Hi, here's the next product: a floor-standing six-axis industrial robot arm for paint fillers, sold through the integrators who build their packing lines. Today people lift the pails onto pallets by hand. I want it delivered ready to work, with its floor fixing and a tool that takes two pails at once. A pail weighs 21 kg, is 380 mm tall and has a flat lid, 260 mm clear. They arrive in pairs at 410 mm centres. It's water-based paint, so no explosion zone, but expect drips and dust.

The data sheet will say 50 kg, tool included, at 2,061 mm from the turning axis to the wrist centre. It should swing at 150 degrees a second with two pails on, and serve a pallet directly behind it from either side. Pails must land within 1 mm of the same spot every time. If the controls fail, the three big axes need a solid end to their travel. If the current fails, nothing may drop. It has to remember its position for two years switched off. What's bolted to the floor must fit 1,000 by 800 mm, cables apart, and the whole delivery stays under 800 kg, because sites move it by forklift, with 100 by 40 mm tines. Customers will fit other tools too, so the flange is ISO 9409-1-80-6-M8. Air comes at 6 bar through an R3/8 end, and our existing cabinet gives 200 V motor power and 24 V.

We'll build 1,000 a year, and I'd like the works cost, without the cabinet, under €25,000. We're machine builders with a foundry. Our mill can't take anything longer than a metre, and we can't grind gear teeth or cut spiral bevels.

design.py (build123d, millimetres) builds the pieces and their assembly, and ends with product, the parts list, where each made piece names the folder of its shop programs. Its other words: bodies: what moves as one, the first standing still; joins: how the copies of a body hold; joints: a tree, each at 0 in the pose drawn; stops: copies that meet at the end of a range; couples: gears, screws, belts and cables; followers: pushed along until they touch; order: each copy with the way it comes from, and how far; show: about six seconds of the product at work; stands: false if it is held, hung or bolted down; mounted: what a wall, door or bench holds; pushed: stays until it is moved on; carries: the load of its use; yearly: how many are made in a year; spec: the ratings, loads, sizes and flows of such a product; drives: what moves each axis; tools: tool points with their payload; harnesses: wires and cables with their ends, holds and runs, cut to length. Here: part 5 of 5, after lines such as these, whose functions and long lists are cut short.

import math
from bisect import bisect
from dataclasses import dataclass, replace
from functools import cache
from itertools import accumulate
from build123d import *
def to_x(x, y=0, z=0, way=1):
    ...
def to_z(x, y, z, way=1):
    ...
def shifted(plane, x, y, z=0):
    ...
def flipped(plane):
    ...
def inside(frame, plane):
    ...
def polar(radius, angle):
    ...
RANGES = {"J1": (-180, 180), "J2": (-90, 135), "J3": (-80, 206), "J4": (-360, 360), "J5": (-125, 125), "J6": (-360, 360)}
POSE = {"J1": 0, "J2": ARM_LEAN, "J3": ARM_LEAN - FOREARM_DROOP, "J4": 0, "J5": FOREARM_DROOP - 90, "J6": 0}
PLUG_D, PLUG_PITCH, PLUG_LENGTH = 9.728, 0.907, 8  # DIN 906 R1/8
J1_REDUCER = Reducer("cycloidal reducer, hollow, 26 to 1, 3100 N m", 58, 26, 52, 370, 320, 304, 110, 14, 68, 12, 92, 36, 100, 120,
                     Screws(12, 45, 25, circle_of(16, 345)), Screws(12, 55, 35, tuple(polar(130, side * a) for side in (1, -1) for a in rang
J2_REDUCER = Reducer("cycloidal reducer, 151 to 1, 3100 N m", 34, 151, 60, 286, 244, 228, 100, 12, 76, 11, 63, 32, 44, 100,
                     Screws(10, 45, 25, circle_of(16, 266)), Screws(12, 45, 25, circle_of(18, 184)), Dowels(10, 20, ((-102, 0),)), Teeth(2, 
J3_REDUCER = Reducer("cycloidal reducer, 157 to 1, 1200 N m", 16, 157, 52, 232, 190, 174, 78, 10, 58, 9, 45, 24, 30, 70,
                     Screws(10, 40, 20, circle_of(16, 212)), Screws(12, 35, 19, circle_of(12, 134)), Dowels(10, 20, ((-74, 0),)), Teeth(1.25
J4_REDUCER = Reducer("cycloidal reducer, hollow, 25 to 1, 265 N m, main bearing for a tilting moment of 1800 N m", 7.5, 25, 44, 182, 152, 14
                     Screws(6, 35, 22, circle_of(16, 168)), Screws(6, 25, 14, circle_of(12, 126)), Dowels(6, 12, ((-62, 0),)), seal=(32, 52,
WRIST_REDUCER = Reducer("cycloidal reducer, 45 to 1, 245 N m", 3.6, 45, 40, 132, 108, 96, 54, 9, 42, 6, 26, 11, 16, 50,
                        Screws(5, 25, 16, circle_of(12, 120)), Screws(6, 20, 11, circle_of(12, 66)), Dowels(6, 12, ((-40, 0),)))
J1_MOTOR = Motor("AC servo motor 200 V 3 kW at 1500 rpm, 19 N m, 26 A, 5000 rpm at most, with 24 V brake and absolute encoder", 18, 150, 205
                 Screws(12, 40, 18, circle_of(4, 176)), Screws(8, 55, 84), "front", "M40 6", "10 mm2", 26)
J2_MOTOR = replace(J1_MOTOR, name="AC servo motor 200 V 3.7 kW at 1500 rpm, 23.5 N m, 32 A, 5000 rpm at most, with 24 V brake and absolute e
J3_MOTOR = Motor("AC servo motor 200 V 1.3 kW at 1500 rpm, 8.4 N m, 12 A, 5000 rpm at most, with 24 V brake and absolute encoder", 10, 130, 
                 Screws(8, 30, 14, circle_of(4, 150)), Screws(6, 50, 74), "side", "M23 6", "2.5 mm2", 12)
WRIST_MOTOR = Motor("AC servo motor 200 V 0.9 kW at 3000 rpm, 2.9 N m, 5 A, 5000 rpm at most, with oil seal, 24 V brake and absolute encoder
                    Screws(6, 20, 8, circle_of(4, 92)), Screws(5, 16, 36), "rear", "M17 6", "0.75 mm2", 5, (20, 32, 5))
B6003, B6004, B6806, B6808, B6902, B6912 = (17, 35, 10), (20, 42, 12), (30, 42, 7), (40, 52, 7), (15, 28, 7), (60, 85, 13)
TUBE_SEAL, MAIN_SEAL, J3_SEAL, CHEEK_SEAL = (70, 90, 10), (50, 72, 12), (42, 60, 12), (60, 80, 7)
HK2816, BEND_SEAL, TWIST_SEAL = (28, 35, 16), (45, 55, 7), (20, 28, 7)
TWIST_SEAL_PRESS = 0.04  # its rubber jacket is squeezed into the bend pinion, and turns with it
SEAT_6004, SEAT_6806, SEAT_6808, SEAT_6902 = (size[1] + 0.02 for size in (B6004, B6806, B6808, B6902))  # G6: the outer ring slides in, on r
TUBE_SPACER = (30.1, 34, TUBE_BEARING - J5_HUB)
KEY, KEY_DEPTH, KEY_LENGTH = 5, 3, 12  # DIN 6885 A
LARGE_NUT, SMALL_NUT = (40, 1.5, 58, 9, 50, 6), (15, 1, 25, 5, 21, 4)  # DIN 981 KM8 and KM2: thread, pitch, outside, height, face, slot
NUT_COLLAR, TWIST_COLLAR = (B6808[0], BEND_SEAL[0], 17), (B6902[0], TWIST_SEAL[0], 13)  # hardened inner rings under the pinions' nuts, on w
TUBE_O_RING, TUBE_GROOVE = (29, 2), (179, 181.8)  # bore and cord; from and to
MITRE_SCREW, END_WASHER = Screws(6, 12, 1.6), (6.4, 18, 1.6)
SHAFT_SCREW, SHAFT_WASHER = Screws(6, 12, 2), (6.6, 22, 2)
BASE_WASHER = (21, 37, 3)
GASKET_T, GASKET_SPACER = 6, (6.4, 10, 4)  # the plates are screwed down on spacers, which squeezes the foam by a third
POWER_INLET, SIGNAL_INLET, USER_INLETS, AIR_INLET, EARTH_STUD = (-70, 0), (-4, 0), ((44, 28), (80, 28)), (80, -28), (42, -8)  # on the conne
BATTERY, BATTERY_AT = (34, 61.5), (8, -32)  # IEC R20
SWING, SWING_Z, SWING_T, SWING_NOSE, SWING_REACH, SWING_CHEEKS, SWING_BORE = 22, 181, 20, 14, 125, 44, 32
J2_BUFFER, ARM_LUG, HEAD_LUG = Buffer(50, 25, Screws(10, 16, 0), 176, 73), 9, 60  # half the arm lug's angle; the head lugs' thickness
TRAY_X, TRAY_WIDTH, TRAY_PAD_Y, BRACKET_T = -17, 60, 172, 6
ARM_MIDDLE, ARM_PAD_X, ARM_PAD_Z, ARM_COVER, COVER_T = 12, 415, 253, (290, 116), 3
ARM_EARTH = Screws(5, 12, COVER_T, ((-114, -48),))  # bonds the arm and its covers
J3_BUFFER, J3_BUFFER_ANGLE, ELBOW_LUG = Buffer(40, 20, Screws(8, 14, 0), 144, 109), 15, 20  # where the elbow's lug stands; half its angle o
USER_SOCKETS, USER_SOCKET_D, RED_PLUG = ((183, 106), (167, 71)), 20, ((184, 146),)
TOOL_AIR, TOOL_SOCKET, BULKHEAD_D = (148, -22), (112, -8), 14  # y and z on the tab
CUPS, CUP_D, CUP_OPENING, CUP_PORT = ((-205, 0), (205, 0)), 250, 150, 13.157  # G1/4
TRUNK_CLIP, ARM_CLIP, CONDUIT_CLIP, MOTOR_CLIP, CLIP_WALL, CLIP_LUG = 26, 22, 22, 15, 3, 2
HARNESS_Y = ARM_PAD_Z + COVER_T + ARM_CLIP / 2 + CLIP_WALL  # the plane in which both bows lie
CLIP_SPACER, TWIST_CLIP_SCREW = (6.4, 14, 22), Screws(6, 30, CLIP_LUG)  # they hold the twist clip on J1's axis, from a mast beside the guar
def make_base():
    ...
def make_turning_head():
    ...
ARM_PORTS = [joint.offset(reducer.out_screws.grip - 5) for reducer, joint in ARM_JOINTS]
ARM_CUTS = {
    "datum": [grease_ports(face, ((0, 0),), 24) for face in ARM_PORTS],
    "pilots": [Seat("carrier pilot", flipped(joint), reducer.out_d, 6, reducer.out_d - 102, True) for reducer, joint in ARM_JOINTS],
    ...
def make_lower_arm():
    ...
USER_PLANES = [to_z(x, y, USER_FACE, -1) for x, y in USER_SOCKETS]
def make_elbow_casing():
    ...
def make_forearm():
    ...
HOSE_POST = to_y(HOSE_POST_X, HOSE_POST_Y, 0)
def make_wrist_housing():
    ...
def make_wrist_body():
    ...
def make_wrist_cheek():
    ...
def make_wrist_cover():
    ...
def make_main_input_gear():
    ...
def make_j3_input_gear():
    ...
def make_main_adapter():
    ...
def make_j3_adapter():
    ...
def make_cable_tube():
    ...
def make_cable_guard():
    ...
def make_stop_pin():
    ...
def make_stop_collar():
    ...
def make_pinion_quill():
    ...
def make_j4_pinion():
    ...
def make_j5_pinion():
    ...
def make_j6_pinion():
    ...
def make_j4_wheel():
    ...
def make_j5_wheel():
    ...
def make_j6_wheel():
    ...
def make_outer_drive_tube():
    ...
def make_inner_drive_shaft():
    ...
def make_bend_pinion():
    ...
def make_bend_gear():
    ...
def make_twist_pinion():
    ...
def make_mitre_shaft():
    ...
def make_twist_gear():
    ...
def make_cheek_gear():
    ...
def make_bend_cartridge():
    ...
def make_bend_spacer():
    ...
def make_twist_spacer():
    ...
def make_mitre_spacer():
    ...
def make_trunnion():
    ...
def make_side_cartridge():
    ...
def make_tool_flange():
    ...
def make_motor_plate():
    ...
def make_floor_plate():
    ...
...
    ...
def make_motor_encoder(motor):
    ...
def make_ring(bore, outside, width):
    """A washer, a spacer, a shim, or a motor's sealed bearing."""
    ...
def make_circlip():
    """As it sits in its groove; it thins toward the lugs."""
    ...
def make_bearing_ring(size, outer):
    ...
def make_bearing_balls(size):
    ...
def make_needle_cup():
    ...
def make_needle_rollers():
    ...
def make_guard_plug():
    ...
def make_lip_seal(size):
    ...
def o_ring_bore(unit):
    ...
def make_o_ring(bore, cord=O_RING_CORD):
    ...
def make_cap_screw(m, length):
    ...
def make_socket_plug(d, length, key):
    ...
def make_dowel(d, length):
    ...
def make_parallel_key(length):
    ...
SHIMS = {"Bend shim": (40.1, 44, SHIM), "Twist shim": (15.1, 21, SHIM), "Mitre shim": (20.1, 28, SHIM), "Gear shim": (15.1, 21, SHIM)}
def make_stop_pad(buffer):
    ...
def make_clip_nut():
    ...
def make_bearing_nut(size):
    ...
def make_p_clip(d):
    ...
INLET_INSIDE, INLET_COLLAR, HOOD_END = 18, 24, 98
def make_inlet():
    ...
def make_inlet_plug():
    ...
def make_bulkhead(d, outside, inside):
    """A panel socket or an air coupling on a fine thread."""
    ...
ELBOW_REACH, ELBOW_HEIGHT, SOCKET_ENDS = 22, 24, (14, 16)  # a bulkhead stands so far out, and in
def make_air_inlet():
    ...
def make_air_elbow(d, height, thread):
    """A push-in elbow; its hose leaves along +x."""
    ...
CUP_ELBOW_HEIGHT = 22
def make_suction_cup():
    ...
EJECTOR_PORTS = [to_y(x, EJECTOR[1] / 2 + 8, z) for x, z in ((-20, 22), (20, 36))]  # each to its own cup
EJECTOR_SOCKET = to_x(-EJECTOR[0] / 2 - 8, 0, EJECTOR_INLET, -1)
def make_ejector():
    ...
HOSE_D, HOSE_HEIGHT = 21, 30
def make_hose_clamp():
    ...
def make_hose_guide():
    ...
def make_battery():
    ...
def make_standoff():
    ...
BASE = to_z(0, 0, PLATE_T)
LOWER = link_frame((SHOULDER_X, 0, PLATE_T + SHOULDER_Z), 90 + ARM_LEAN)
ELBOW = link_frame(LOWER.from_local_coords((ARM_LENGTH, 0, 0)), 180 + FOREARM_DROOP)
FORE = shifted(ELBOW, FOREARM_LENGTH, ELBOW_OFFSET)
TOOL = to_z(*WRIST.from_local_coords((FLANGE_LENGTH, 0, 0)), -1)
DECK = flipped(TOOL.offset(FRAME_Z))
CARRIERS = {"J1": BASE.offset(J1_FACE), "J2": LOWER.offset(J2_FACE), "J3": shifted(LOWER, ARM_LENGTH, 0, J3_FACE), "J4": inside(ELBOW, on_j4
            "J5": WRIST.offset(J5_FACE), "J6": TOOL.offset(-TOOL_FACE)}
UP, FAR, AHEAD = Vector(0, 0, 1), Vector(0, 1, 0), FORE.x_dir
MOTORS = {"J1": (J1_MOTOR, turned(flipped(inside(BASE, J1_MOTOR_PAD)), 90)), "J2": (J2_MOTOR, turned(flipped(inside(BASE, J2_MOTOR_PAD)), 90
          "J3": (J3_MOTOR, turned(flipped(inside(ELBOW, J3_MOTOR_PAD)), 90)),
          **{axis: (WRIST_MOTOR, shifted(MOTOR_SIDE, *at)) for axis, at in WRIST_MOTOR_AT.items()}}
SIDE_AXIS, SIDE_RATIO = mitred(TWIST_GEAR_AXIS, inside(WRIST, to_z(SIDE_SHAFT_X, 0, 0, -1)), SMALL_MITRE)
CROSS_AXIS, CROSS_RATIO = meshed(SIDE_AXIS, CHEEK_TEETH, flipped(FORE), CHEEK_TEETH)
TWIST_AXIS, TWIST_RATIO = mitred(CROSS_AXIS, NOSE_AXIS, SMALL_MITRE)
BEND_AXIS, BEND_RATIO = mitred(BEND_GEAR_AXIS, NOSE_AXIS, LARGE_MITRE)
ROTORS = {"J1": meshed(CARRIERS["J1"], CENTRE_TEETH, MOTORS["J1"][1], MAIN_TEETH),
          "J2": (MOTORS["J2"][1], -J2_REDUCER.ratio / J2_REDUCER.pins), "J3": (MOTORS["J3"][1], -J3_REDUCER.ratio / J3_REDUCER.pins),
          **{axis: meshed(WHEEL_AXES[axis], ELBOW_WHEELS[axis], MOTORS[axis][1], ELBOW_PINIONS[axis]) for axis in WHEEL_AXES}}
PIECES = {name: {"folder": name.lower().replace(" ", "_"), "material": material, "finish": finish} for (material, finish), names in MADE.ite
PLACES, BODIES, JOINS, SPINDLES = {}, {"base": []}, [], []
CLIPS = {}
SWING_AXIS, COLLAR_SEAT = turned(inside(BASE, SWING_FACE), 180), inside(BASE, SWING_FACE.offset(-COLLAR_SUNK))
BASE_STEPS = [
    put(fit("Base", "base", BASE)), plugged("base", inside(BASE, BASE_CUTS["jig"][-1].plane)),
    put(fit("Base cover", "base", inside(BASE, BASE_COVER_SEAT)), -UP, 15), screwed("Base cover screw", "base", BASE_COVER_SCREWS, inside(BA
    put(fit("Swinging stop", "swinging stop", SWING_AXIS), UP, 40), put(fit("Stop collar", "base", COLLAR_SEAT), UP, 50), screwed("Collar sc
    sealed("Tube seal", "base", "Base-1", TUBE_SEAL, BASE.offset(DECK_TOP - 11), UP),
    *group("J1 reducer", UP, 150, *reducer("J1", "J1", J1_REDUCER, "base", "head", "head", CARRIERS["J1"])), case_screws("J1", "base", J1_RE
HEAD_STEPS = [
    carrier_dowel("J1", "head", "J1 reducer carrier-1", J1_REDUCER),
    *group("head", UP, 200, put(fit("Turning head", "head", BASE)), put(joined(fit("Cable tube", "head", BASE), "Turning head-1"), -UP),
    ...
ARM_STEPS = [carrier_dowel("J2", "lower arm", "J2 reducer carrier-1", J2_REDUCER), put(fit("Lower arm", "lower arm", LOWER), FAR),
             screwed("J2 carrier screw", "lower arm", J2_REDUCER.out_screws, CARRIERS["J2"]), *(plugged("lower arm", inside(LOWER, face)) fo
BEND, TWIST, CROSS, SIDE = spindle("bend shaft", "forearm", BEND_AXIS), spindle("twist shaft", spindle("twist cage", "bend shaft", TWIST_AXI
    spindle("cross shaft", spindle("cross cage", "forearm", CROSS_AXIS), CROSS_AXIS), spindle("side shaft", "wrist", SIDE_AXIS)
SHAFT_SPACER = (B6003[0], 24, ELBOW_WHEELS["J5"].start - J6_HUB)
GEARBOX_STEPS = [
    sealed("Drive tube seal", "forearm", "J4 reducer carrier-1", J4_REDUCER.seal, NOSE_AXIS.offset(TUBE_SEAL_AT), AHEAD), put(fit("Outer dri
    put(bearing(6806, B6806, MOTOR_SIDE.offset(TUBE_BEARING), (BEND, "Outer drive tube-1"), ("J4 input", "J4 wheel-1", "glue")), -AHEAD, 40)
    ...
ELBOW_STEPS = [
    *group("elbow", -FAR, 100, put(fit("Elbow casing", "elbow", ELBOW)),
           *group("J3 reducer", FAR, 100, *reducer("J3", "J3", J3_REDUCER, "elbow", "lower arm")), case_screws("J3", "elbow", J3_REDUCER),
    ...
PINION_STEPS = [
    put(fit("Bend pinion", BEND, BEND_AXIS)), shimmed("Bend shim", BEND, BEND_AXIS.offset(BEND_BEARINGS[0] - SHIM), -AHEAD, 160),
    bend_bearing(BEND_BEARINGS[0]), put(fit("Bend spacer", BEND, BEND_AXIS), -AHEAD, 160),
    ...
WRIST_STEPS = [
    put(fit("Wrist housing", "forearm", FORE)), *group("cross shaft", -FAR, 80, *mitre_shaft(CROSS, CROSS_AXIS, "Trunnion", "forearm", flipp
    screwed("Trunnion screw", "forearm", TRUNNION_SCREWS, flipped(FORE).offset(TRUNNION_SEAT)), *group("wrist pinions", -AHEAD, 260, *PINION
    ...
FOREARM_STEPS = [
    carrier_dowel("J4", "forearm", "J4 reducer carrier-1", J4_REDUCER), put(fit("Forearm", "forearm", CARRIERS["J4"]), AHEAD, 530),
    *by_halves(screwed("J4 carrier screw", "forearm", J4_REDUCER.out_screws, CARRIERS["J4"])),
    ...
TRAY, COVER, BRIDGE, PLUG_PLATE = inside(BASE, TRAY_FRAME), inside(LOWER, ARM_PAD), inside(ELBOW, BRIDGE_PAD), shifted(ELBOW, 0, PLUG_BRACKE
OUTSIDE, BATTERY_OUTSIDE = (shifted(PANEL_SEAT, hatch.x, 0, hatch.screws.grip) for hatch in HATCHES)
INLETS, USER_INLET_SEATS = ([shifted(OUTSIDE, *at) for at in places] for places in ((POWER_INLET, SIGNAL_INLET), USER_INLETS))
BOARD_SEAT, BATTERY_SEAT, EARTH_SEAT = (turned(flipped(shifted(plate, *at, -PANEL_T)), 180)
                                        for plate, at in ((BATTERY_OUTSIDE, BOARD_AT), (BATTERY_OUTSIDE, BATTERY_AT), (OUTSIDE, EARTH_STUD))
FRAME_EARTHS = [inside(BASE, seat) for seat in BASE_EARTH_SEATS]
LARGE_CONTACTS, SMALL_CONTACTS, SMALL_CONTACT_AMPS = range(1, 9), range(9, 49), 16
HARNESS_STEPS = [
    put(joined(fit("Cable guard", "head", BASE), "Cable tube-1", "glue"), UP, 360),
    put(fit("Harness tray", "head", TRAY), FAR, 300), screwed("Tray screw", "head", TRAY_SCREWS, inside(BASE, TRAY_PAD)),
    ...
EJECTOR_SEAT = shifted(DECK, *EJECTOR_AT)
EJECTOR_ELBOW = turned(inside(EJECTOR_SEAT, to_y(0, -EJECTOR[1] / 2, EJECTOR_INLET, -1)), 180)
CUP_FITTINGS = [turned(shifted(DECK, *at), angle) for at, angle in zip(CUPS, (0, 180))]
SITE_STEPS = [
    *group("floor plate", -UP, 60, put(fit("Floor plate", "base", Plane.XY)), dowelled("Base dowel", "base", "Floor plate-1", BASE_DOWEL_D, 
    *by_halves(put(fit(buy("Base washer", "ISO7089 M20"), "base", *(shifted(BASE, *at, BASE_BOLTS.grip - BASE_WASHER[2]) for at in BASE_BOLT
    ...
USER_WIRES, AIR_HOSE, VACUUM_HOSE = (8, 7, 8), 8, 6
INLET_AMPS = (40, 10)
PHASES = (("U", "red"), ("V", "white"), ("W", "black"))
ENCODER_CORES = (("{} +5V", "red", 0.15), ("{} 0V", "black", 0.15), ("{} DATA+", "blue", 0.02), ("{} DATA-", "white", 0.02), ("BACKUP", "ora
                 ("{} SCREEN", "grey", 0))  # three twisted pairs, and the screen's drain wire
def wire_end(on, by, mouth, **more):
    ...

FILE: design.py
def led(frame, *points):
    return [list(frame.from_local_coords(point)) for point in points]


def breakout(frame, at, along, **more):
    return {"at": led(frame, at)[0], "along": list((frame.from_local_coords(along) - frame.origin).normalized()), **more}


def covered(cover, *via):
    return {"via": list(via), "cover": cover}


def hose(d, start, end):
    return {"kind": "black PU air hose", "d": d, "from": start, "to": end}


def motor_ends():
    frames = ("J1 motor frame-1", "J2 motor frame-1", "J3 motor frame-1", *(f"Wrist motor frame-{k}" for k in (1, 2, 3)))
    return {f"{axis} {use}": wire_end(frame, plug, inside(plane, unit.socket(side)), keyed=f"sleeve marked {axis}, and the lead's length")
            for frame, (axis, (unit, plane)) in zip(frames, MOTORS.items()) for use, plug, side in (("power", unit.power_plug, 1), ("encoder", "M12 8", -1))}


def motor_wires():
    large, small = iter(LARGE_CONTACTS), iter(SMALL_CONTACTS)
    for k, (axis, (unit, _)) in enumerate(MOTORS.items()):
        contacts = [large if unit.amps > SMALL_CONTACT_AMPS else small] * 4 + [small] * 2
        cores = [*((f"{axis} {phase}", f"{unit.wire} PTFE flex 600 V {colour}", unit.amps) for phase, colour in PHASES), ("PE", f"{unit.wire} PTFE flex 600 V green-yellow", 0),
                 (f"{axis} BRAKE+", "0.5 mm2 PTFE flex 600 V yellow", 0.8), (f"{axis} BRAKE-", "0.5 mm2 PTFE flex 600 V grey", 0.8)]
        yield from ([net, f"power.{next(contacts[pin - 1])}", f"{axis} power.{pin}", size, amps] for pin, (net, size, amps) in enumerate(cores, 1))
        yield ["BACKUP", f"board.{2 * k + 1}", f"signal.{len(ENCODER_CORES) * k + 5}", "0.2 mm2 PTFE 600 V orange", 0.001]
        yield ["GND", f"board.{2 * k + 2}", f"signal.{len(ENCODER_CORES) * k + 6}", "0.2 mm2 PTFE 600 V brown", 0.001]


def user_wires():
    pins = [f"{socket}.{pin + 1}" for socket, count in zip(("user A", "user B", "tool"), USER_WIRES) for pin in range(count)]
    return [[f"USER {k + 1}", f"user {k // 12 + 1}.{k % 12 + 1}", pin, "0.5 mm2 PTFE flex 600 V white", 1] for k, pin in enumerate(pins)]

def earth_ring(copy, seat, out):
    return wire_end(f"Earth screw-{copy}", "ring M5", Plane(seat.origin, x_dir=seat.z_dir, z_dir=out))


def behind(seat):
    return flipped(seat).offset(SOCKET_ENDS[1])


def hose_mouth(seat, height=ELBOW_HEIGHT):
    return inside(seat, to_x(ELBOW_REACH, 0, height))


AIR_SEAT, SOCKET_SEAT = (inside(PLUG_PLATE, seat) for seat in BULKHEADS)
ARM_HARNESS = {
    "name": "Arm", "after": "Tool socket-1",
    "ends": {**{use: wire_end("Connector plate-1", "heavy-duty 48", flipped(seat).offset(INLET_INSIDE), drawn=f"Inlet-{k}", amps=INLET_AMPS[k - 1], keyed="coding pins")
                for k, (use, seat) in enumerate(zip(("power", "signal"), INLETS), 1)},
             **{f"user {k}": wire_end(f"User inlet-{k}", "M12 12", behind(seat), keyed="numbered sleeves") for k, seat in enumerate(USER_INLET_SEATS, 1)},
             "air": wire_end("Air inlet-1", "fitting", behind(shifted(OUTSIDE, *AIR_INLET))), "board": {"board": "Battery board-1", "ref": "J3"},
             "base earth": earth_ring(1, FRAME_EARTHS[0], -FAR),
             "arm earth": wire_end("Arm earth screw-1", "ring M5", Plane(COVER.from_local_coords((*ARM_EARTH.at[0], COVER_T)), x_dir=COVER.z_dir, z_dir=COVER.y_dir)),
             **motor_ends(), **{f"user {letter}": wire_end(f"User socket-{k}", "M12 12", behind(inside(ELBOW, face)), keyed="lettered sleeves") for k, (letter, face) in enumerate(zip("AB", USER_PLANES), 1)},
             "tool": wire_end("Tool socket-1", "M12 8", behind(SOCKET_SEAT)), "tool air": wire_end("Tool air elbow-1", "fitting", behind(AIR_SEAT))},
    "holds": {**{hold: clip for hold, clip in CLIPS.items() if hold not in ("battery", "dress", "cuff")}, "box": breakout(BASE, (205, -52, 54), (-1, -0.1, 0.1)),
              "bridge tie": breakout(BRIDGE, (BRIDGE_OUT - 13.4, 0, 125), (0, 0, -1), tie="Harness bridge-1"), "mast": breakout(BASE, (2, TRAY_NEAR + BRACKET_T + 10, 362), (0, 0, -1), tie="Harness tray-1"),
              "neck": breakout(ELBOW, (205, 94, 86), (-1, -0.1, -0.5)), "casing": breakout(ELBOW, (104, 112, 68), (-1, 0.4, -0.2)),
              "barrel": breakout(ELBOW, (*polar(124, 60), -40), (0, 0, -1))},
    "runs": [covered("ties", "power", 205, *led(BASE, (312, -112, 80), (268, -62, 60)), "box"), covered("ties", "signal", 185, *led(BASE, (300, -55, 62)), "box"),
             covered("ties", "user 1", 160, *led(BASE, (295, -20, 105), (260, -34, 68)), "box"), covered("ties", "user 2", 180, *led(BASE, (295, 12, 100), (262, -20, 60)), "box"),
             ["air", 198, *led(BASE, (310, 16, 45), (265, -24, 42)), "box"], covered("sleeve", "board", 340, *led(BASE, (320, 130, 130), (285, 80, 130), (280, -10, 125), (305, -66, 108)), "signal"),
             ["base earth", 235, *led(BASE, (268, 100, 55), (280, 10, 34)), "box"],
             covered("braid", "box", 87, "base"),
             ["base", 850, *led(BASE, (30, -88, 56), (-50, -114, 38), (-106, -76, 28), (-98, -16, 24), (-48, -2, 26), (-6, 0, 66), (0, 0, 120), (0, 0, 240), (0, 0, 400)), "twist"],
             covered("sleeve", "twist", 395, *led(BASE, (0, -22, 505), (-4, -62, 490), (-4, -90, 410), (20, -104, 345), (72, -102, 335)), "J1 power"),
             covered("sleeve", "twist", 540, *led(BASE, (-4, -26, 510), (-12, -76, 495), (-14, -110, 400), (30, -128, 325), (105, -122, 325), (138, -102, 385)), "J1 encoder"),
             covered("sleeve", "twist", 655, *led(BASE, (-16, -18, 508), (-46, -50, 490), (-62, -60, 400), (-110, -54, 310), (-215, -60, 288), (-255, -85, 335), (-256, -104, 378), (-262, -140, 396)), "J2 power"),
             covered("sleeve", "twist", 670, *led(BASE, (-14, -24, 510), (-40, -66, 490), (-56, -80, 400), (-104, -72, 315), (-190, -76, 292), (-220, -90, 335), (-224, -108, 380), (-224, -150, 397)), "J2 encoder"),
             covered("sleeve", "twist", 280, *led(BASE, (2, 10, 505), (8, 48, 522), (12, 80, 485), (10, 70, 420)), "mast"),
             covered("sleeve", "mast", 350, *led(BASE, (16, 66, 318), (42, 110, 292), (60, 158, 288), (68, 210, 283), (45, 258, 288)), "tray"),
             covered("sleeve", "tray", 598, *led(LOWER, (0, 0, HARNESS_Y)), "arm foot"), covered("sleeve", "arm foot", 262, "arm top"),
             ["arm foot", 55, *led(COVER, (-111, -16, 16)), "arm earth"],
             covered("sleeve", "arm top", 548, *led(ELBOW, (0, 0, HARNESS_Y)), "bridge"), covered("sleeve", "bridge", 132, *led(BRIDGE, (10, 2, 198)), "bridge tie"),
             covered("sleeve", "bridge tie", 108, *led(BRIDGE, (16, 2, 70)), "neck"), covered("sleeve", "neck", 108, "casing"),
             covered("sleeve", "neck", 170, *led(ELBOW, (172, 98, 45), (181, 105, -15)), "user A"), covered("sleeve", "neck", 175, *led(ELBOW, (166, 82, 45), (167, 72, -15)), "user B"),
             covered("white sleeve", "casing", 134, *led(ELBOW, (68, 118, 34)), "barrel"),
             covered("white sleeve", "barrel", 245, *led(ELBOW, (56, 120, -88), (44, 166, -128), (6, 186, -158)), "J3 power"),
             covered("white sleeve", "barrel", 245, *led(ELBOW, (78, 112, -88), (84, 142, -138), (46, 162, -164)), "J3 encoder"),
             covered("sleeve", "casing", 232, *led(ELBOW, (45, 122, 42), (-10, 122, 12), (-62, 116, -5)), "tool"),
             ["casing", 245, *led(ELBOW, (45, 132, 42), (-10, 136, 10), (-60, 144, -17)), "tool air"],
             covered("white sleeve", "casing", 202, *led(ELBOW, (40, 132, 54), (-28, 138, 44)), "elbow"),
             *(covered("white sleeve", "elbow", length, *led(ELBOW, *way), lead) for lead, (length, *way) in {
                 "J4 power": (210, (-130, 188, 46), (-152, 240, 51), (-132, 282, 54)), "J4 encoder": (210, (-128, 188, 40), (-146, 240, 35), (-124, 282, 31)),
                 "J5 power": (220, (-128, 188, 32), (-148, 240, 4), (-130, 282, -26)), "J5 encoder": (225, (-122, 188, 28), (-138, 236, -8), (-122, 280, -46)),
                 "J6 power": (160, (-120, 178, 32), (-134, 196, 2), (-122, 204, -26)), "J6 encoder": (180, (-122, 182, 28), (-134, 204, -8), (-118, 206, -45))}.items())],
    "wires": [*motor_wires(), *user_wires(), ["PE", "user 2.12", "user B.12", "0.5 mm2 PTFE flex 600 V green-yellow"],
              ["PE", "power.PE", "base earth.1", "10 mm2 green-yellow"], ["PE", "power.PE2", "arm earth.1", "2.5 mm2 PTFE flex 600 V green-yellow"]],
    "cables": [*({"kind": "7x0.14 screened FEP robot cable, 600 V", "d": 4.3, "from": "signal", "to": f"{axis} encoder",
                  "cores": [[net.format(axis), str(len(ENCODER_CORES) * k + pin), str(pin), colour, amps] for pin, (net, colour, amps) in enumerate(ENCODER_CORES, 1)]} for k, axis in enumerate(MOTORS)),
               hose(AIR_HOSE, "air", "tool air")]}

EARTH_STRAP = {
    "name": "Earth strap", "after": "Earth screw-2",
    "ends": {"base": earth_ring(2, FRAME_EARTHS[1], -FAR), "plate": earth_ring(3, EARTH_SEAT, -UP)},
    "runs": [["base", 270, *led(BASE, (268, 95, 95), (300, 40, 36), (335, -5, 32), (364, -20, 52)), "plate"]],
    "wires": [["PE", "base.1", "plate.1", "10 mm2 flex green-yellow"]]}

BATTERY_LEAD = {
    "name": "Battery lead", "after": "Battery-1",
    "ends": {"cell": wire_end("Battery-1", "lead", inside(BATTERY_SEAT, to_x(BATTERY[1] / 2, 0, BATTERY[0] / 2 + CLIP_WALL))), "board": {"board": "Battery board-1", "ref": "J1"}},
    "runs": [covered("twisted", "cell", 100, *led(BATTERY_SEAT, (44, 4, 26), (38, 28, 42), (22, 46, 38)), "board")],
    "wires": [["CELL1", "cell.1", "board.1", "AWG26 red", 0.001], ["GND", "cell.2", "board.2", "AWG26 black", 0.001]]}

HOSE_CLAMP = inside(FORE, HOSE_POST)
# Hose and cable share one long loop at the wrist, in place of two short ones
TOOL_LINE = {
    "name": "Tool line", "after": "Ejector elbow-1",
    "ends": {"air": wire_end("Tool air elbow-1", "fitting", hose_mouth(AIR_SEAT)), "plug": wire_end("Tool socket-1", "M12 8", SOCKET_SEAT.offset(SOCKET_ENDS[0])),
             "ejector": wire_end("Ejector elbow-1", "fitting", hose_mouth(EJECTOR_ELBOW)), "valves": wire_end("Ejector-1", "M12 8", inside(EJECTOR_SEAT, EJECTOR_SOCKET))},
    "holds": {"dress": CLIPS["dress"], "clamp": breakout(HOSE_CLAMP, (0, 0, HOSE_HEIGHT), (1, 0, 0), by="Hose clamp-1"), "cuff": CLIPS["cuff"]},
    "runs": [["air", 120, "dress"], ["plug", 200, *led(ELBOW, (-212, 135, -8), (-198, 195, -20)), "dress"],
             covered("conduit 17", "dress", 1300, *led(ELBOW, (-205, 410, -40), (-185, 540, -22), (-85, 555, -6), (5, 460, 0), (124, 416, 0), (236, 385, 0), (450, 336, 0)), "clamp"),
             covered("spiral", "clamp", 1120, *led(to_z(*FORE.origin), (20, -15, 105), (-100, -90, 15), (-220, -200, -130), (-300, -240, -270), (-275, -185, -385)), "cuff"),
             ["cuff", 54, "ejector"], ["cuff", 245, *led(DECK, (-128, -146, 60), (-166, -116, 95), (-210, -88, 60)), "valves"]],
    "cables": [hose(AIR_HOSE, "air", "ejector"),
               {"kind": "8x0.25 torsion robot cable", "d": 6, "from": "plug", "to": "valves",
                "cores": [[f"USER {sum(USER_WIRES[:2]) + pin}", str(pin), str(pin), colour, 0.2] for pin, colour in enumerate(("white", "brown", "green", "yellow", "grey", "pink", "blue", "red"), 1)]}]}

VACUUM_ENDS = [wire_end(f"Cup fitting-{k}", "fitting", hose_mouth(seat, CUP_ELBOW_HEIGHT)) for k, seat in enumerate(CUP_FITTINGS, 1)]
VACUUM_WAYS = (((-124, -6, 22),), ((-66, 6, 48), (-30, 44, 58), (36, 44, 57), (110, 10, 28)))
VACUUM_LINES = [{"name": f"Vacuum line {k}", "ends": {"ejector": wire_end("Ejector-1", "fitting", inside(EJECTOR_SEAT, port)), "cup": end},
                 "runs": [["ejector", length, *led(DECK, *way), "cup"]], "cables": [hose(VACUUM_HOSE, "ejector", "cup")]}
                for k, (port, end, way, length) in enumerate(zip(EJECTOR_PORTS, VACUUM_ENDS, VACUUM_WAYS, (105, 345)), 1)]

# The power and encoder cables drop to the floor beside the plate and go on to the controller.
FLOOR_CABLES = [{"name": f"{use.title()} cable",
                 "ends": {"plug": wire_end(f"Inlet-{k}", "heavy-duty 48", seat.offset(HOOD_END), drawn=f"Inlet plug-{k}", amps=INLET_AMPS[k - 1], keyed="coding pins"),
                          "controller": {"by": "open", "at": [400, -430 - apart, d / 2], "out": [1, 0, 0]}},
                 "runs": [["plug", length, [570 + apart, -200 + apart, 88], [535 + apart, -350, 40], "controller"]],
                 "cables": [{"kind": f"black ready-made robot {use} cable", "d": d, "from": "plug", "to": "controller"}]}
                for k, (use, seat, d, apart, length) in enumerate(zip(("power", "encoder"), INLETS, (24, 16), (0, 24), (495, 590)), 1)]
HARNESSES = [ARM_HARNESS, EARTH_STRAP, BATTERY_LEAD, TOOL_LINE, *VACUUM_LINES, *FLOOR_CABLES]

if __name__ == "__main__":
    assembly = Compound(children=[
        PLACES["Base"][0] * make_base(),  # Base-1
        PLACES["Base cover"][0] * make_base_cover(),  # Base cover-1
        *[place * make_cap_screw(4, 8) for place in PLACES["Base cover screw"]],  # Base cover screw
        *[place * make_p_clip(26) for place in PLACES["P-clip 26"]],  # P-clip 26
        PLACES["Harness stay"][0] * make_harness_stay(),  # Harness stay-1
        *[place * make_cap_screw(6, 16) for place in PLACES["Stay screw"]],  # Stay screw
        PLACES["Swinging stop"][0] * make_swinging_stop(),  # Swinging stop-1
        PLACES["Stop collar"][0] * make_stop_collar(),  # Stop collar-1
        PLACES["Collar screw"][0] * make_cap_screw(12, 50),  # Collar screw-1
        *[place * make_socket_plug(PLUG_D, PLUG_LENGTH, 5) for place in PLACES["Grease plug"]],  # Grease plug
        PLACES["Tube seal"][0] * make_lip_seal(TUBE_SEAL),  # Tube seal-1
        PLACES["J1 reducer case"][0] * make_reducer_case(J1_REDUCER),  # J1 reducer case-1
        PLACES["J1 reducer carrier"][0] * make_reducer_carrier(J1_REDUCER),  # J1 reducer carrier-1
        *[place * make_reducer_bearing(J1_REDUCER) for place in PLACES["J1 reducer bearing"]],  # J1 reducer bearing
        *[place * make_reducer_disc(J1_REDUCER) for place in PLACES["J1 reducer disc"]],  # J1 reducer disc
        *[place * make_reducer_crank(J1_REDUCER) for place in PLACES["J1 reducer crank"]],  # J1 reducer crank
        PLACES["J1 reducer input"][0] * make_j1_reducer_input(),  # J1 reducer input-1
        PLACES["J1 O-ring"][0] * make_o_ring(o_ring_bore(J1_REDUCER)),  # J1 O-ring-1
        *[place * make_cap_screw(12, 45) for place in PLACES["J1 case screw"]],  # J1 case screw
        PLACES["Head dowel"][0] * make_dowel(10, 24),  # Head dowel-1
        *[place * make_dowel(10, 20) for place in PLACES["Carrier dowel 10"]],  # Carrier dowel 10
        *[place * make_dowel(6, 12) for place in PLACES["Carrier dowel 6"]],  # Carrier dowel 6
        PLACES["Turning head"][0] * make_turning_head(),  # Turning head-1
        PLACES["Cable tube"][0] * make_cable_tube(),  # Cable tube-1
        PLACES["Cable guard"][0] * make_cable_guard(),  # Cable guard-1
        PLACES["Guard plug"][0] * make_guard_plug(),  # Guard plug-1
        PLACES["Clip spacer"][0] * make_ring(*CLIP_SPACER),  # Clip spacer-1
        PLACES["Clip screw 30"][0] * make_cap_screw(6, 30),  # Clip screw 30-1
        *[place * make_cap_screw(12, 55) for place in PLACES["J1 carrier screw"]],  # J1 carrier screw
        *[place * make_main_adapter() for place in PLACES["Main adapter"]],  # Main adapter
        *[place * make_cap_screw(6, 16) for place in PLACES["J1 adapter screw"]],  # J1 adapter screw
        *[place * make_lip_seal(MAIN_SEAL) for place in PLACES["Main input seal"]],  # Main input seal
        PLACES["J1 motor frame"][0] * make_motor_frame(J1_MOTOR),  # J1 motor frame-1
        PLACES["J1 motor stator"][0] * make_motor_stator(J1_MOTOR),  # J1 motor stator-1
        PLACES["J1 motor brake"][0] * make_motor_brake(J1_MOTOR),  # J1 motor brake-1
        PLACES["J1 motor encoder"][0] * make_motor_encoder(J1_MOTOR),  # J1 motor encoder-1
        *[place * make_ring(*motor_bearing(J1_MOTOR)) for place in PLACES["J1 motor bearing"]],  # J1 motor bearing
        PLACES["J1 motor rotor"][0] * make_motor_rotor(J1_MOTOR),  # J1 motor rotor-1
        *[place * make_main_input_gear() for place in PLACES["Main input gear"]],  # Main input gear
        PLACES["J1 gear screw"][0] * make_cap_screw(8, 55),  # J1 gear screw-1
        *[place * make_cap_screw(12, 40) for place in PLACES["J1 motor screw"]],  # J1 motor screw
        PLACES["J2 reducer case"][0] * make_reducer_case(J2_REDUCER),  # J2 reducer case-1
        PLACES["J2 reducer carrier"][0] * make_reducer_carrier(J2_REDUCER),  # J2 reducer carrier-1
        *[place * make_reducer_bearing(J2_REDUCER) for place in PLACES["J2 reducer bearing"]],  # J2 reducer bearing
        *[place * make_reducer_disc(J2_REDUCER) for place in PLACES["J2 reducer disc"]],  # J2 reducer disc
        *[place * make_reducer_crank(J2_REDUCER) for place in PLACES["J2 reducer crank"]],  # J2 reducer crank
        PLACES["J2 O-ring"][0] * make_o_ring(o_ring_bore(J2_REDUCER)),  # J2 O-ring-1
        *[place * make_cap_screw(10, 45) for place in PLACES["J2 case screw"]],  # J2 case screw
        *[place * make_cap_screw(6, 16) for place in PLACES["J2 adapter screw"]],  # J2 adapter screw
        PLACES["J2 motor frame"][0] * make_motor_frame(J2_MOTOR),  # J2 motor frame-1
        PLACES["J2 motor stator"][0] * make_motor_stator(J2_MOTOR),  # J2 motor stator-1
        PLACES["J2 motor brake"][0] * make_motor_brake(J2_MOTOR),  # J2 motor brake-1
        PLACES["J2 motor encoder"][0] * make_motor_encoder(J2_MOTOR),  # J2 motor encoder-1
        *[place * make_ring(*motor_bearing(J2_MOTOR)) for place in PLACES["J2 motor bearing"]],  # J2 motor bearing
        PLACES["J2 motor rotor"][0] * make_motor_rotor(J2_MOTOR),  # J2 motor rotor-1
        PLACES["J2 gear screw"][0] * make_cap_screw(8, 55),  # J2 gear screw-1
        *[place * make_cap_screw(12, 40) for place in PLACES["J2 motor screw"]],  # J2 motor screw
        PLACES["Stop pin"][0] * make_stop_pin(),  # Stop pin-1
        *[place * make_stop_pad(J2_BUFFER) for place in PLACES["Stop pad"]],  # Stop pad
        *[place * make_stop_pad(J3_BUFFER) for place in PLACES["Elbow stop pad"]],  # Elbow stop pad
        PLACES["Lower arm"][0] * make_lower_arm(),  # Lower arm-1
        *[place * make_cap_screw(12, 45) for place in PLACES["J2 carrier screw"]],  # J2 carrier screw
        PLACES["Elbow casing"][0] * make_elbow_casing(),  # Elbow casing-1
        PLACES["J3 reducer case"][0] * make_reducer_case(J3_REDUCER),  # J3 reducer case-1
        PLACES["J3 reducer carrier"][0] * make_reducer_carrier(J3_REDUCER),  # J3 reducer carrier-1
        *[place * make_reducer_bearing(J3_REDUCER) for place in PLACES["J3 reducer bearing"]],  # J3 reducer bearing
        *[place * make_reducer_disc(J3_REDUCER) for place in PLACES["J3 reducer disc"]],  # J3 reducer disc
        *[place * make_reducer_crank(J3_REDUCER) for place in PLACES["J3 reducer crank"]],  # J3 reducer crank
        PLACES["J3 O-ring"][0] * make_o_ring(o_ring_bore(J3_REDUCER)),  # J3 O-ring-1
        *[place * make_cap_screw(10, 40) for place in PLACES["J3 case screw"]],  # J3 case screw
        PLACES["J3 adapter"][0] * make_j3_adapter(),  # J3 adapter-1
        *[place * make_cap_screw(6, 16) for place in PLACES["J3 adapter screw"]],  # J3 adapter screw
        PLACES["J3 input seal"][0] * make_lip_seal(J3_SEAL),  # J3 input seal-1
        PLACES["J3 motor frame"][0] * make_motor_frame(J3_MOTOR),  # J3 motor frame-1
        PLACES["J3 motor stator"][0] * make_motor_stator(J3_MOTOR),  # J3 motor stator-1
        PLACES["J3 motor brake"][0] * make_motor_brake(J3_MOTOR),  # J3 motor brake-1
        PLACES["J3 motor encoder"][0] * make_motor_encoder(J3_MOTOR),  # J3 motor encoder-1
        *[place * make_ring(*motor_bearing(J3_MOTOR)) for place in PLACES["J3 motor bearing"]],  # J3 motor bearing
        PLACES["J3 motor rotor"][0] * make_motor_rotor(J3_MOTOR),  # J3 motor rotor-1
        PLACES["J3 input gear"][0] * make_j3_input_gear(),  # J3 input gear-1
        PLACES["J3 gear screw"][0] * make_cap_screw(6, 50),  # J3 gear screw-1
        *[place * make_cap_screw(8, 30) for place in PLACES["J3 motor screw"]],  # J3 motor screw
        PLACES["J4 reducer case"][0] * make_reducer_case(J4_REDUCER),  # J4 reducer case-1
        PLACES["J4 reducer carrier"][0] * make_reducer_carrier(J4_REDUCER),  # J4 reducer carrier-1
        *[place * make_reducer_bearing(J4_REDUCER) for place in PLACES["J4 reducer bearing"]],  # J4 reducer bearing
        *[place * make_reducer_disc(J4_REDUCER) for place in PLACES["J4 reducer disc"]],  # J4 reducer disc
        *[place * make_reducer_crank(J4_REDUCER) for place in PLACES["J4 reducer crank"]],  # J4 reducer crank
        PLACES["J4 reducer input"][0] * make_j4_reducer_input(),  # J4 reducer input-1
        PLACES["J4 O-ring"][0] * make_o_ring(o_ring_bore(J4_REDUCER)),  # J4 O-ring-1
        *[place * make_cap_screw(6, 35) for place in PLACES["J4 case screw"]],  # J4 case screw
        PLACES["Grease inlet plug"][0] * make_socket_plug(PLUG_D, PLUG_LENGTH, 5),  # Grease inlet plug-1
        *[place * make_bulkhead(USER_SOCKET_D, *SOCKET_ENDS) for place in PLACES["User socket"]],  # User socket
        *[place * make_cap_screw(12, 35) for place in PLACES["J3 carrier screw"]],  # J3 carrier screw
        PLACES["Bend pinion"][0] * make_bend_pinion(),  # Bend pinion-1
        *[place * make_bearing_ring(B6808, False) for place in PLACES["Bearing 6808 inner ring"]],  # Bearing 6808 inner ring
        *[place * make_bearing_ring(B6808, True) for place in PLACES["Bearing 6808 outer ring"]],  # Bearing 6808 outer ring
        *[place * make_bearing_balls(B6808) for place in PLACES["Bearing 6808 balls"]],  # Bearing 6808 balls
        PLACES["Bend spacer"][0] * make_bend_spacer(),  # Bend spacer-1
        PLACES["Bend cartridge"][0] * make_bend_cartridge(),  # Bend cartridge-1
        PLACES["Nut collar"][0] * make_ring(*NUT_COLLAR),  # Nut collar-1
        PLACES["Large bearing nut"][0] * make_bearing_nut(LARGE_NUT),  # Large bearing nut-1
        PLACES["Twist pinion"][0] * make_twist_pinion(),  # Twist pinion-1
        *[place * make_bearing_ring(B6902, False) for place in PLACES["Bearing 6902 inner ring"]],  # Bearing 6902 inner ring
        *[place * make_bearing_ring(B6902, True) for place in PLACES["Bearing 6902 outer ring"]],  # Bearing 6902 outer ring
        *[place * make_bearing_balls(B6902) for place in PLACES["Bearing 6902 balls"]],  # Bearing 6902 balls
        PLACES["Twist spacer"][0] * make_twist_spacer(),  # Twist spacer-1
        *[place * make_bearing_nut(SMALL_NUT) for place in PLACES["Small bearing nut"]],  # Small bearing nut
        PLACES["Inner drive shaft"][0] * make_inner_drive_shaft(),  # Inner drive shaft-1
        PLACES["Bend seal"][0] * make_lip_seal(BEND_SEAL),  # Bend seal-1
        PLACES["Twist seal"][0] * make_lip_seal((TWIST_SEAL[0], SEAT_6902 + TWIST_SEAL_PRESS, TWIST_SEAL[2])),  # Twist seal-1
        PLACES["Twist collar"][0] * make_ring(*TWIST_COLLAR),  # Twist collar-1
        PLACES["Drive tube seal"][0] * make_lip_seal(J4_REDUCER.seal),  # Drive tube seal-1
        PLACES["Drive tube O-ring"][0] * make_o_ring(*TUBE_O_RING),  # Drive tube O-ring-1
        PLACES["Outer drive tube"][0] * make_outer_drive_tube(),  # Outer drive tube-1
        PLACES["Tube spacer"][0] * make_ring(*TUBE_SPACER),  # Tube spacer-1
        PLACES["Bend shim"][0] * make_ring(*SHIMS["Bend shim"]),  # Bend shim-1
        PLACES["Twist shim"][0] * make_ring(*SHIMS["Twist shim"]),  # Twist shim-1
        *[place * make_ring(*SHIMS["Mitre shim"]) for place in PLACES["Mitre shim"]],  # Mitre shim
        *[place * make_ring(*SHIMS["Gear shim"]) for place in PLACES["Gear shim"]],  # Gear shim
        PLACES["Wrist housing"][0] * make_wrist_housing(),  # Wrist housing-1
        *[place * make_mitre_shaft() for place in PLACES["Mitre shaft"]],  # Mitre shaft
        *[place * make_bearing_ring(B6004, False) for place in PLACES["Bearing 6004 inner ring"]],  # Bearing 6004 inner ring
        *[place * make_bearing_ring(B6004, True) for place in PLACES["Bearing 6004 outer ring"]],  # Bearing 6004 outer ring
        *[place * make_bearing_balls(B6004) for place in PLACES["Bearing 6004 balls"]],  # Bearing 6004 balls
        *[place * make_mitre_spacer() for place in PLACES["Mitre spacer"]],  # Mitre spacer
        PLACES["Trunnion"][0] * make_trunnion(),  # Trunnion-1
        *[place * make_parallel_key(KEY_LENGTH) for place in PLACES["Parallel key"]],  # Parallel key
        *[place * make_cap_screw(5, 12) for place in PLACES["Trunnion screw"]],  # Trunnion screw
        *[place * make_cap_screw(5, 16) for place in PLACES["Cartridge screw"]],  # Cartridge screw
        *[place * make_reducer_case(WRIST_REDUCER) for place in PLACES["Wrist reducer case"]],  # Wrist reducer case
        *[place * make_reducer_carrier(WRIST_REDUCER) for place in PLACES["Wrist reducer carrier"]],  # Wrist reducer carrier
        *[place * make_reducer_bearing(WRIST_REDUCER) for place in PLACES["Wrist reducer bearing"]],  # Wrist reducer bearing
        *[place * make_reducer_disc(WRIST_REDUCER) for place in PLACES["Wrist reducer disc"]],  # Wrist reducer disc
        *[place * make_reducer_crank(WRIST_REDUCER) for place in PLACES["Wrist reducer crank"]],  # Wrist reducer crank
        *[place * make_wrist_reducer_input() for place in PLACES["Wrist reducer input"]],  # Wrist reducer input
        *[place * make_o_ring(o_ring_bore(WRIST_REDUCER)) for place in PLACES["Wrist O-ring"]],  # Wrist O-ring
        PLACES["Bend gear"][0] * make_bend_gear(),  # Bend gear-1
        *[place * make_ring(*END_WASHER) for place in PLACES["Gear washer"]],  # Gear washer
        PLACES["J5 gear screw"][0] * make_cap_screw(6, 12),  # J5 gear screw-1
        *[place * make_cap_screw(5, 25) for place in PLACES["J5 case screw"]],  # J5 case screw
        PLACES["Wrist body"][0] * make_wrist_body(),  # Wrist body-1
        PLACES["Cheek seal"][0] * make_lip_seal(CHEEK_SEAL),  # Cheek seal-1
        PLACES["Bearing 6912 inner ring"][0] * make_bearing_ring(B6912, False),  # Bearing 6912 inner ring-1
        PLACES["Bearing 6912 outer ring"][0] * make_bearing_ring(B6912, True),  # Bearing 6912 outer ring-1
        PLACES["Bearing 6912 balls"][0] * make_bearing_balls(B6912),  # Bearing 6912 balls-1
        PLACES["Side cartridge"][0] * make_side_cartridge(),  # Side cartridge-1
        *[place * make_cap_screw(4, 12) for place in PLACES["Side cartridge screw"]],  # Side cartridge screw
        *[place * make_cheek_gear() for place in PLACES["Cheek gear"]],  # Cheek gear
        PLACES["Wrist cover"][0] * make_wrist_cover(),  # Wrist cover-1
        *[place * make_cap_screw(4, 12) for place in PLACES["Wrist cover screw"]],  # Wrist cover screw
        PLACES["Twist gear"][0] * make_twist_gear(),  # Twist gear-1
        PLACES["J6 gear screw"][0] * make_cap_screw(6, 12),  # J6 gear screw-1
        *[place * make_cap_screw(5, 25) for place in PLACES["J6 case screw"]],  # J6 case screw
        *[place * make_dowel(10, 20) for place in PLACES["Wrist dowel"]],  # Wrist dowel
        PLACES["Wrist cheek"][0] * make_wrist_cheek(),  # Wrist cheek-1
        *[place * make_cap_screw(6, 20) for place in PLACES["J5 carrier screw"]],  # J5 carrier screw
        *[place * make_cap_screw(8, 30) for place in PLACES["Cheek screw"]],  # Cheek screw
        PLACES["Tool flange"][0] * make_tool_flange(),  # Tool flange-1
        *[place * make_cap_screw(6, 14) for place in PLACES["Flange screw"]],  # Flange screw
        PLACES["Forearm"][0] * make_forearm(),  # Forearm-1
        *[place * make_cap_screw(8, 30) for place in PLACES["Wrist housing screw"]],  # Wrist housing screw
        *[place * make_cap_screw(6, 25) for place in PLACES["J4 carrier screw"]],  # J4 carrier screw
        PLACES["J4 wheel"][0] * make_j4_wheel(),  # J4 wheel-1
        *[place * make_cap_screw(4, 14) for place in PLACES["J4 wheel screw"]],  # J4 wheel screw
        PLACES["Bearing 6806 inner ring"][0] * make_bearing_ring(B6806, False),  # Bearing 6806 inner ring-1
        PLACES["Bearing 6806 outer ring"][0] * make_bearing_ring(B6806, True),  # Bearing 6806 outer ring-1
        PLACES["Bearing 6806 balls"][0] * make_bearing_balls(B6806),  # Bearing 6806 balls-1
        PLACES["J5 wheel"][0] * make_j5_wheel(),  # J5 wheel-1
        PLACES["Bearing 6003 inner ring"][0] * make_bearing_ring(B6003, False),  # Bearing 6003 inner ring-1
        PLACES["Bearing 6003 outer ring"][0] * make_bearing_ring(B6003, True),  # Bearing 6003 outer ring-1
        PLACES["Bearing 6003 balls"][0] * make_bearing_balls(B6003),  # Bearing 6003 balls-1
        PLACES["Bore circlip"][0] * make_circlip(),  # Bore circlip-1
        PLACES["Shaft spacer"][0] * make_ring(*SHAFT_SPACER),  # Shaft spacer-1
        PLACES["J6 wheel"][0] * make_j6_wheel(),  # J6 wheel-1
        PLACES["Shaft washer"][0] * make_ring(*SHAFT_WASHER),  # Shaft washer-1
        PLACES["Shaft end screw"][0] * make_cap_screw(6, 12),  # Shaft end screw-1
        PLACES["Motor plate"][0] * make_motor_plate(),  # Motor plate-1
        PLACES["Pinion quill"][0] * make_pinion_quill(),  # Pinion quill-1
        PLACES["Needle bearing cup"][0] * make_needle_cup(),  # Needle bearing cup-1
        PLACES["Needle bearing rollers"][0] * make_needle_rollers(),  # Needle bearing rollers-1
        *[place * make_dowel(8, 20) for place in PLACES["Motor plate dowel"]],  # Motor plate dowel
        *[place * make_lip_seal(WRIST_MOTOR.seal) for place in PLACES["Wrist motor seal"]],  # Wrist motor seal
        *[place * make_motor_frame(WRIST_MOTOR) for place in PLACES["Wrist motor frame"]],  # Wrist motor frame
        *[place * make_motor_stator(WRIST_MOTOR) for place in PLACES["Wrist motor stator"]],  # Wrist motor stator
        *[place * make_motor_brake(WRIST_MOTOR) for place in PLACES["Wrist motor brake"]],  # Wrist motor brake
        *[place * make_motor_encoder(WRIST_MOTOR) for place in PLACES["Wrist motor encoder"]],  # Wrist motor encoder

        *[place * make_ring(*motor_bearing(WRIST_MOTOR)) for place in PLACES["Wrist motor bearing"]],  # Wrist motor bearing
        *[place * make_motor_rotor(WRIST_MOTOR) for place in PLACES["Wrist motor rotor"]],  # Wrist motor rotor
        *[place * make_cap_screw(6, 20) for place in PLACES["Wrist motor screw"]],  # Wrist motor screw
        PLACES["J4 pinion"][0] * make_j4_pinion(),  # J4 pinion-1
        *[place * make_cap_screw(5, 16) for place in PLACES["Pinion screw"]],  # Pinion screw
        PLACES["J5 pinion"][0] * make_j5_pinion(),  # J5 pinion-1
        PLACES["J6 pinion"][0] * make_j6_pinion(),  # J6 pinion-1
        *[place * make_cap_screw(6, 30) for place in PLACES["Motor plate screw"]],  # Motor plate screw
        PLACES["Harness tray"][0] * make_harness_tray(),  # Harness tray-1
        *[place * make_cap_screw(8, 20) for place in PLACES["Tray screw"]],  # Tray screw
        *[place * make_cap_screw(6, 8) for place in PLACES["Clip screw 8"]],  # Clip screw 8
        *[place * make_p_clip(22) for place in PLACES["P-clip 22"]],  # P-clip 22
        PLACES["Arm cover"][0] * make_arm_cover(),  # Arm cover-1
        PLACES["Arm earth screw"][0] * make_cap_screw(5, 12),  # Arm earth screw-1
        *[place * make_cap_screw(6, 16) for place in PLACES["Clip screw 16"]],  # Clip screw 16
        PLACES["Harness bridge"][0] * make_harness_bridge(),  # Harness bridge-1
        *[place * make_cap_screw(6, 16) for place in PLACES["Bridge screw"]],  # Bridge screw
        PLACES["Plug bracket"][0] * make_plug_bracket(),  # Plug bracket-1
        *[place * make_cap_screw(6, 16) for place in PLACES["Plug bracket screw"]],  # Plug bracket screw
        *[place * make_p_clip(15) for place in PLACES["P-clip 15"]],  # P-clip 15
        PLACES["Tool air elbow"][0] * make_air_elbow(BULKHEAD_D, ELBOW_HEIGHT, SOCKET_ENDS[1]),  # Tool air elbow-1
        PLACES["Tool socket"][0] * make_bulkhead(BULKHEAD_D, *SOCKET_ENDS),  # Tool socket-1
        *[place * make_cap_screw(5, 6) for place in PLACES["Earth screw"]],  # Earth screw
        PLACES["Connector gasket"][0] * make_connector_gasket(),  # Connector gasket-1
        *[place * make_ring(*GASKET_SPACER) for place in PLACES["Gasket spacer"]],  # Gasket spacer
        PLACES["Connector plate"][0] * make_connector_plate(),  # Connector plate-1
        *[place * make_inlet() for place in PLACES["Inlet"]],  # Inlet
        *[place * make_inlet_plug() for place in PLACES["Inlet plug"]],  # Inlet plug
        *[place * make_cap_screw(4, 10) for place in PLACES["Inlet screw"]],  # Inlet screw
        *[place * make_bulkhead(USER_SOCKET_D, *SOCKET_ENDS) for place in PLACES["User inlet"]],  # User inlet
        PLACES["Air inlet"][0] * make_air_inlet(),  # Air inlet-1
        *[place * make_cap_screw(6, 16) for place in PLACES["Plate screw"]],  # Plate screw
        PLACES["Battery plate"][0] * make_battery_plate(),  # Battery plate-1
        *[place * make_standoff() for place in PLACES["Standoff"]],  # Standoff
        PLACES["Battery board"][0] * make_battery_board(),  # Battery board-1
        *[place * make_cap_screw(3, 6) for place in PLACES["Board screw"]],  # Board screw
        PLACES["P-clip 34"][0] * make_p_clip(34),  # P-clip 34-1
        PLACES["Battery"][0] * make_battery(),  # Battery-1
        PLACES["Cable cover"][0] * make_cable_cover(),  # Cable cover-1
        *[place * make_cap_screw(6, 16) for place in PLACES["Cover screw"]],  # Cover screw
        PLACES["Floor plate"][0] * make_floor_plate(),  # Floor plate-1
        *[place * make_dowel(12, 50) for place in PLACES["Base dowel"]],  # Base dowel
        *[place * make_ring(*BASE_WASHER) for place in PLACES["Base washer"]],  # Base washer
        *[place * make_cap_screw(20, 60) for place in PLACES["Base bolt"]],  # Base bolt
        *[place * make_fork_bracket_web() for place in PLACES["Fork bracket web"]],  # Fork bracket web
        *[place * make_far_fork_web() for place in PLACES["Far fork web"]],  # Far fork web
        *[place * make_fork_pocket() for place in PLACES["Fork pocket"]],  # Fork pocket
        *[place * make_fork_bracket_foot() for place in PLACES["Fork bracket foot"]],  # Fork bracket foot
        *[place * make_cap_screw(12, 35) for place in PLACES["Fork bracket screw"]],  # Fork bracket screw
        PLACES["Conduit bracket"][0] * make_conduit_bracket(),  # Conduit bracket-1
        *[place * make_cap_screw(6, 12) for place in PLACES["Conduit bracket screw"]],  # Conduit bracket screw
        PLACES["Hose clamp"][0] * make_hose_clamp(),  # Hose clamp-1
        PLACES["Hose guide"][0] * make_hose_guide(),  # Hose guide-1
        PLACES["Tool dowel"][0] * make_dowel(8, 16),  # Tool dowel-1
        PLACES["Gripper post"][0] * make_gripper_post(),  # Gripper post-1
        *[place * make_cap_screw(8, 20) for place in PLACES["Post screw"]],  # Post screw
        PLACES["Gripper beam"][0] * make_gripper_beam(),  # Gripper beam-1
        PLACES["Gripper frame"][0] * make_gripper_frame(),  # Gripper frame-1
        *[place * make_cap_screw(8, 70) for place in PLACES["Frame screw"]],  # Frame screw
        *[place * make_cap_screw(6, 20) for place in PLACES["Beam screw"]],  # Beam screw
        PLACES["Clip nut"][0] * make_clip_nut(),  # Clip nut-1
        *[place * make_suction_cup() for place in PLACES["Suction cup"]],  # Suction cup
        *[place * make_cap_screw(5, 12) for place in PLACES["Cup screw"]],  # Cup screw
        *[place * make_air_elbow(CUP_PORT, CUP_ELBOW_HEIGHT, 8) for place in PLACES["Cup fitting"]],  # Cup fitting
        PLACES["Ejector"][0] * make_ejector(),  # Ejector-1
        *[place * make_cap_screw(4, 50) for place in PLACES["Ejector screw"]],  # Ejector screw
        PLACES["Ejector elbow"][0] * make_air_elbow(CUP_PORT, ELBOW_HEIGHT, 8),  # Ejector elbow-1
    ])


def axis_joint(name, on, moves, at, way):
    return {"name": name, "type": "hinge", "on": on, "moves": moves, "at": list(at.origin), "axis": list(way), "range": [end - POSE[name] for end in RANGES[name]]}


def couple(follows, drive, ratio, follower, driver, unit=False):
    return {"follows": follows, "drive": drive, "ratio": ratio, "between": [follower, driver], **({"unit": True} if unit else {})}


def drive(joint, name, copy, rated, peak, speed, **more):
    return {"joint": joint, "by": [f"{name} motor frame-{copy}", f"{name} motor rotor-{copy}"], "rated": rated, "peak": peak, "speed": speed, "brake": True, **more}


def carrying(turn, shoulder, elbow, twist, seconds):
    return {"move": {"J1": turn, "J2": shoulder, "J3": elbow, "J4": 0, "J5": shoulder - elbow, "J6": twist}, "seconds": seconds}


CAGE_RATIO = TWIST_RATIO + WRIST_REDUCER.ratio * BEND_RATIO
product = {
    "name": "Six-axis handling robot, 50 kg, 2061 mm, with pail gripper",
    "yearly": 1000,
    "pieces": PIECES,
    "bodies": BODIES,
    # Dowels, keys and lip seals are drawn size on size: their grip lies in their tolerances
    # Screws and bearing nuts go in with threadlocker; faces, plugs and gear screws that hold grease, with liquid gasket. Neither is drawn
    "joins": JOINS,
    # A spindle named "with" or "cage" is no joint of its own: it adds another axis's share to the turns of one rotor or shaft
    "joints": [axis_joint("J1", "base", "head", CARRIERS["J1"], UP), axis_joint("J2", "head", "lower arm", LOWER, -FAR), axis_joint("J3", "lower arm", "elbow", ELBOW, FAR),
               axis_joint("J4", "elbow", "forearm", CARRIERS["J4"], AHEAD), axis_joint("J5", "forearm", "wrist", FORE, FAR), axis_joint("J6", "wrist", "tool", TOOL, -UP), *SPINDLES,
               {"name": "J1 stop", "type": "hinge", "on": "base", "moves": "swinging stop", "at": list(SWING_AXIS.origin), "axis": list(UP), "range": [-SWING, SWING]}],
    "stops": [{"joint": "J1 stop", "at": end, "between": ["Swinging stop-1", "Base-1"]} for end in (-SWING, SWING)],
    "followers": [{"joint": "J1 stop", "between": ["Swinging stop-1", "Stop pin-1"], "pushed": True}],
    "couples": [
        couple("J1 input", "J1", J1_REDUCER.ratio, "J1 reducer input-1", "J1 reducer carrier-1", True),
        couple("J1 rotor", "J1 input", ROTORS["J1"][1], "Main input gear-1", "J1 reducer input-1"),
        *(couple(f"J2 crank {k}", "J2", J2_REDUCER.pins, f"J2 reducer crank-{k}", "J2 reducer carrier-1", True) for k in (1, 2, 3)),
        couple("J2 rotor", "J2 crank 1", ROTORS["J2"][1], "Main input gear-2", "J2 reducer crank-1"),
        *(couple(f"J3 crank {k}", "J3", J3_REDUCER.pins, f"J3 reducer crank-{k}", "J3 reducer case-1", True) for k in (1, 2, 3)),
        couple("J3 rotor", "J3 crank 1", ROTORS["J3"][1], "J3 input gear-1", "J3 reducer crank-1"),
        couple("J4 input", "J4", J4_REDUCER.ratio, "J4 reducer input-1", "J4 reducer carrier-1", True),
        couple("J4 rotor", "J4 input", ROTORS["J4"][1], "J4 pinion-1", "J4 wheel-1"),
        couple("J5 input", "J5", WRIST_REDUCER.ratio, "Wrist reducer input-1", "Wrist reducer carrier-1", True),
        couple(BEND, "J5 input", BEND_RATIO, "Bend pinion-1", "Bend gear-1"),
        couple("J5 rotor", BEND, -ROTORS["J5"][1], "J5 pinion-1", "J5 wheel-1"),
        couple("J5 rotor with J4", "J4", ROTORS["J5"][1], "J5 pinion-1", "J5 wheel-1"),
        couple("J6 input", "J6", WRIST_REDUCER.ratio, "Wrist reducer input-2", "Wrist reducer carrier-2", True),
        couple(SIDE, "J6 input", SIDE_RATIO, "Mitre shaft-2", "Twist gear-1"),
        couple(CROSS, SIDE, CROSS_RATIO, "Cheek gear-1", "Cheek gear-2"),
        couple("cross cage", "J5", -1, "Cheek gear-1", "Cheek gear-2"),
        couple(TWIST, CROSS, TWIST_RATIO, "Twist pinion-1", "Mitre shaft-1"),
        couple("twist cage", "cross cage", CAGE_RATIO, "Twist pinion-1", "Mitre shaft-1"),
        couple("J6 rotor", TWIST, -ROTORS["J6"][1], "J6 pinion-1", "J6 wheel-1"),
        couple("J6 rotor with J5", "twist cage", -ROTORS["J6"][1] * TWIST_RATIO / CAGE_RATIO, "J6 pinion-1", "J6 wheel-1"),
        couple("J6 rotor with J4", "J4", ROTORS["J6"][1], "J6 pinion-1", "J6 wheel-1")],
    # Rated torques are the motor's times the ratio, less a fifth or more for losses. They hold without end up to the motor's rated speed, and for a move up to the top speed.
    # The J6 motor turns with J4 as well as J5
    "drives": [drive("J1", "J1", 1, 2200, 5600, 180), drive("J2", "J2", 1, 2800, 7200, 178), drive("J3", "J3", 1, 1050, 2800, 178),
               drive("J4", "Wrist", 1, 216, 540, 250), drive("J5", "Wrist", 2, 216, 540, 250, **{"with": "J4"}), drive("J6", "Wrist", 3, 147, 400, 360, **{"with": "J5"})],
    "tools": [{"on": "Tool flange-1", "at": list(TOOL.origin), "payload_kg": 50}],
    "harnesses": HARNESSES,
    "order": [*BASE_STEPS, *HEAD_STEPS, *ARM_STEPS, *ELBOW_STEPS, *FOREARM_STEPS, *HARNESS_STEPS, *SITE_STEPS],
    "show": [carrying(0, 4, 1, 0, 0.6), carrying(0, -14, -4, 0, 0.8), carrying(90, -18, -16, 180, 1.4), carrying(90, 4, -14, 180, 0.9), carrying(90, -22, -6, 180, 0.8),
             {"move": {"J1": 35, "J2": -28, "J3": 6, "J4": 80, "J5": 25, "J6": -180}, "seconds": 1.5}, carrying(0, 0, 0, 0, 1.2)],
    "carries": [{"on": ["Suction cup-1", "Suction cup-2"], "newtons": 420}],  # two pails: the payload less the gripper
    "stands": False,
    "mounted": ["Floor plate-1"],
    "spec": {"grams": 704000,
             "flows": [{"of": "air", "bar": 6, "in": led(OUTSIDE, (*AIR_INLET, 0))[0], "out": list(EJECTOR_ELBOW.origin)}],
             "mates": [["Tool flange-1", "PCD 80"]], "loads": [{"on": "Tool flange-1", "newtons": 490, "way": [0, 0, -1], "at": list(TOOL.origin)}]},
}
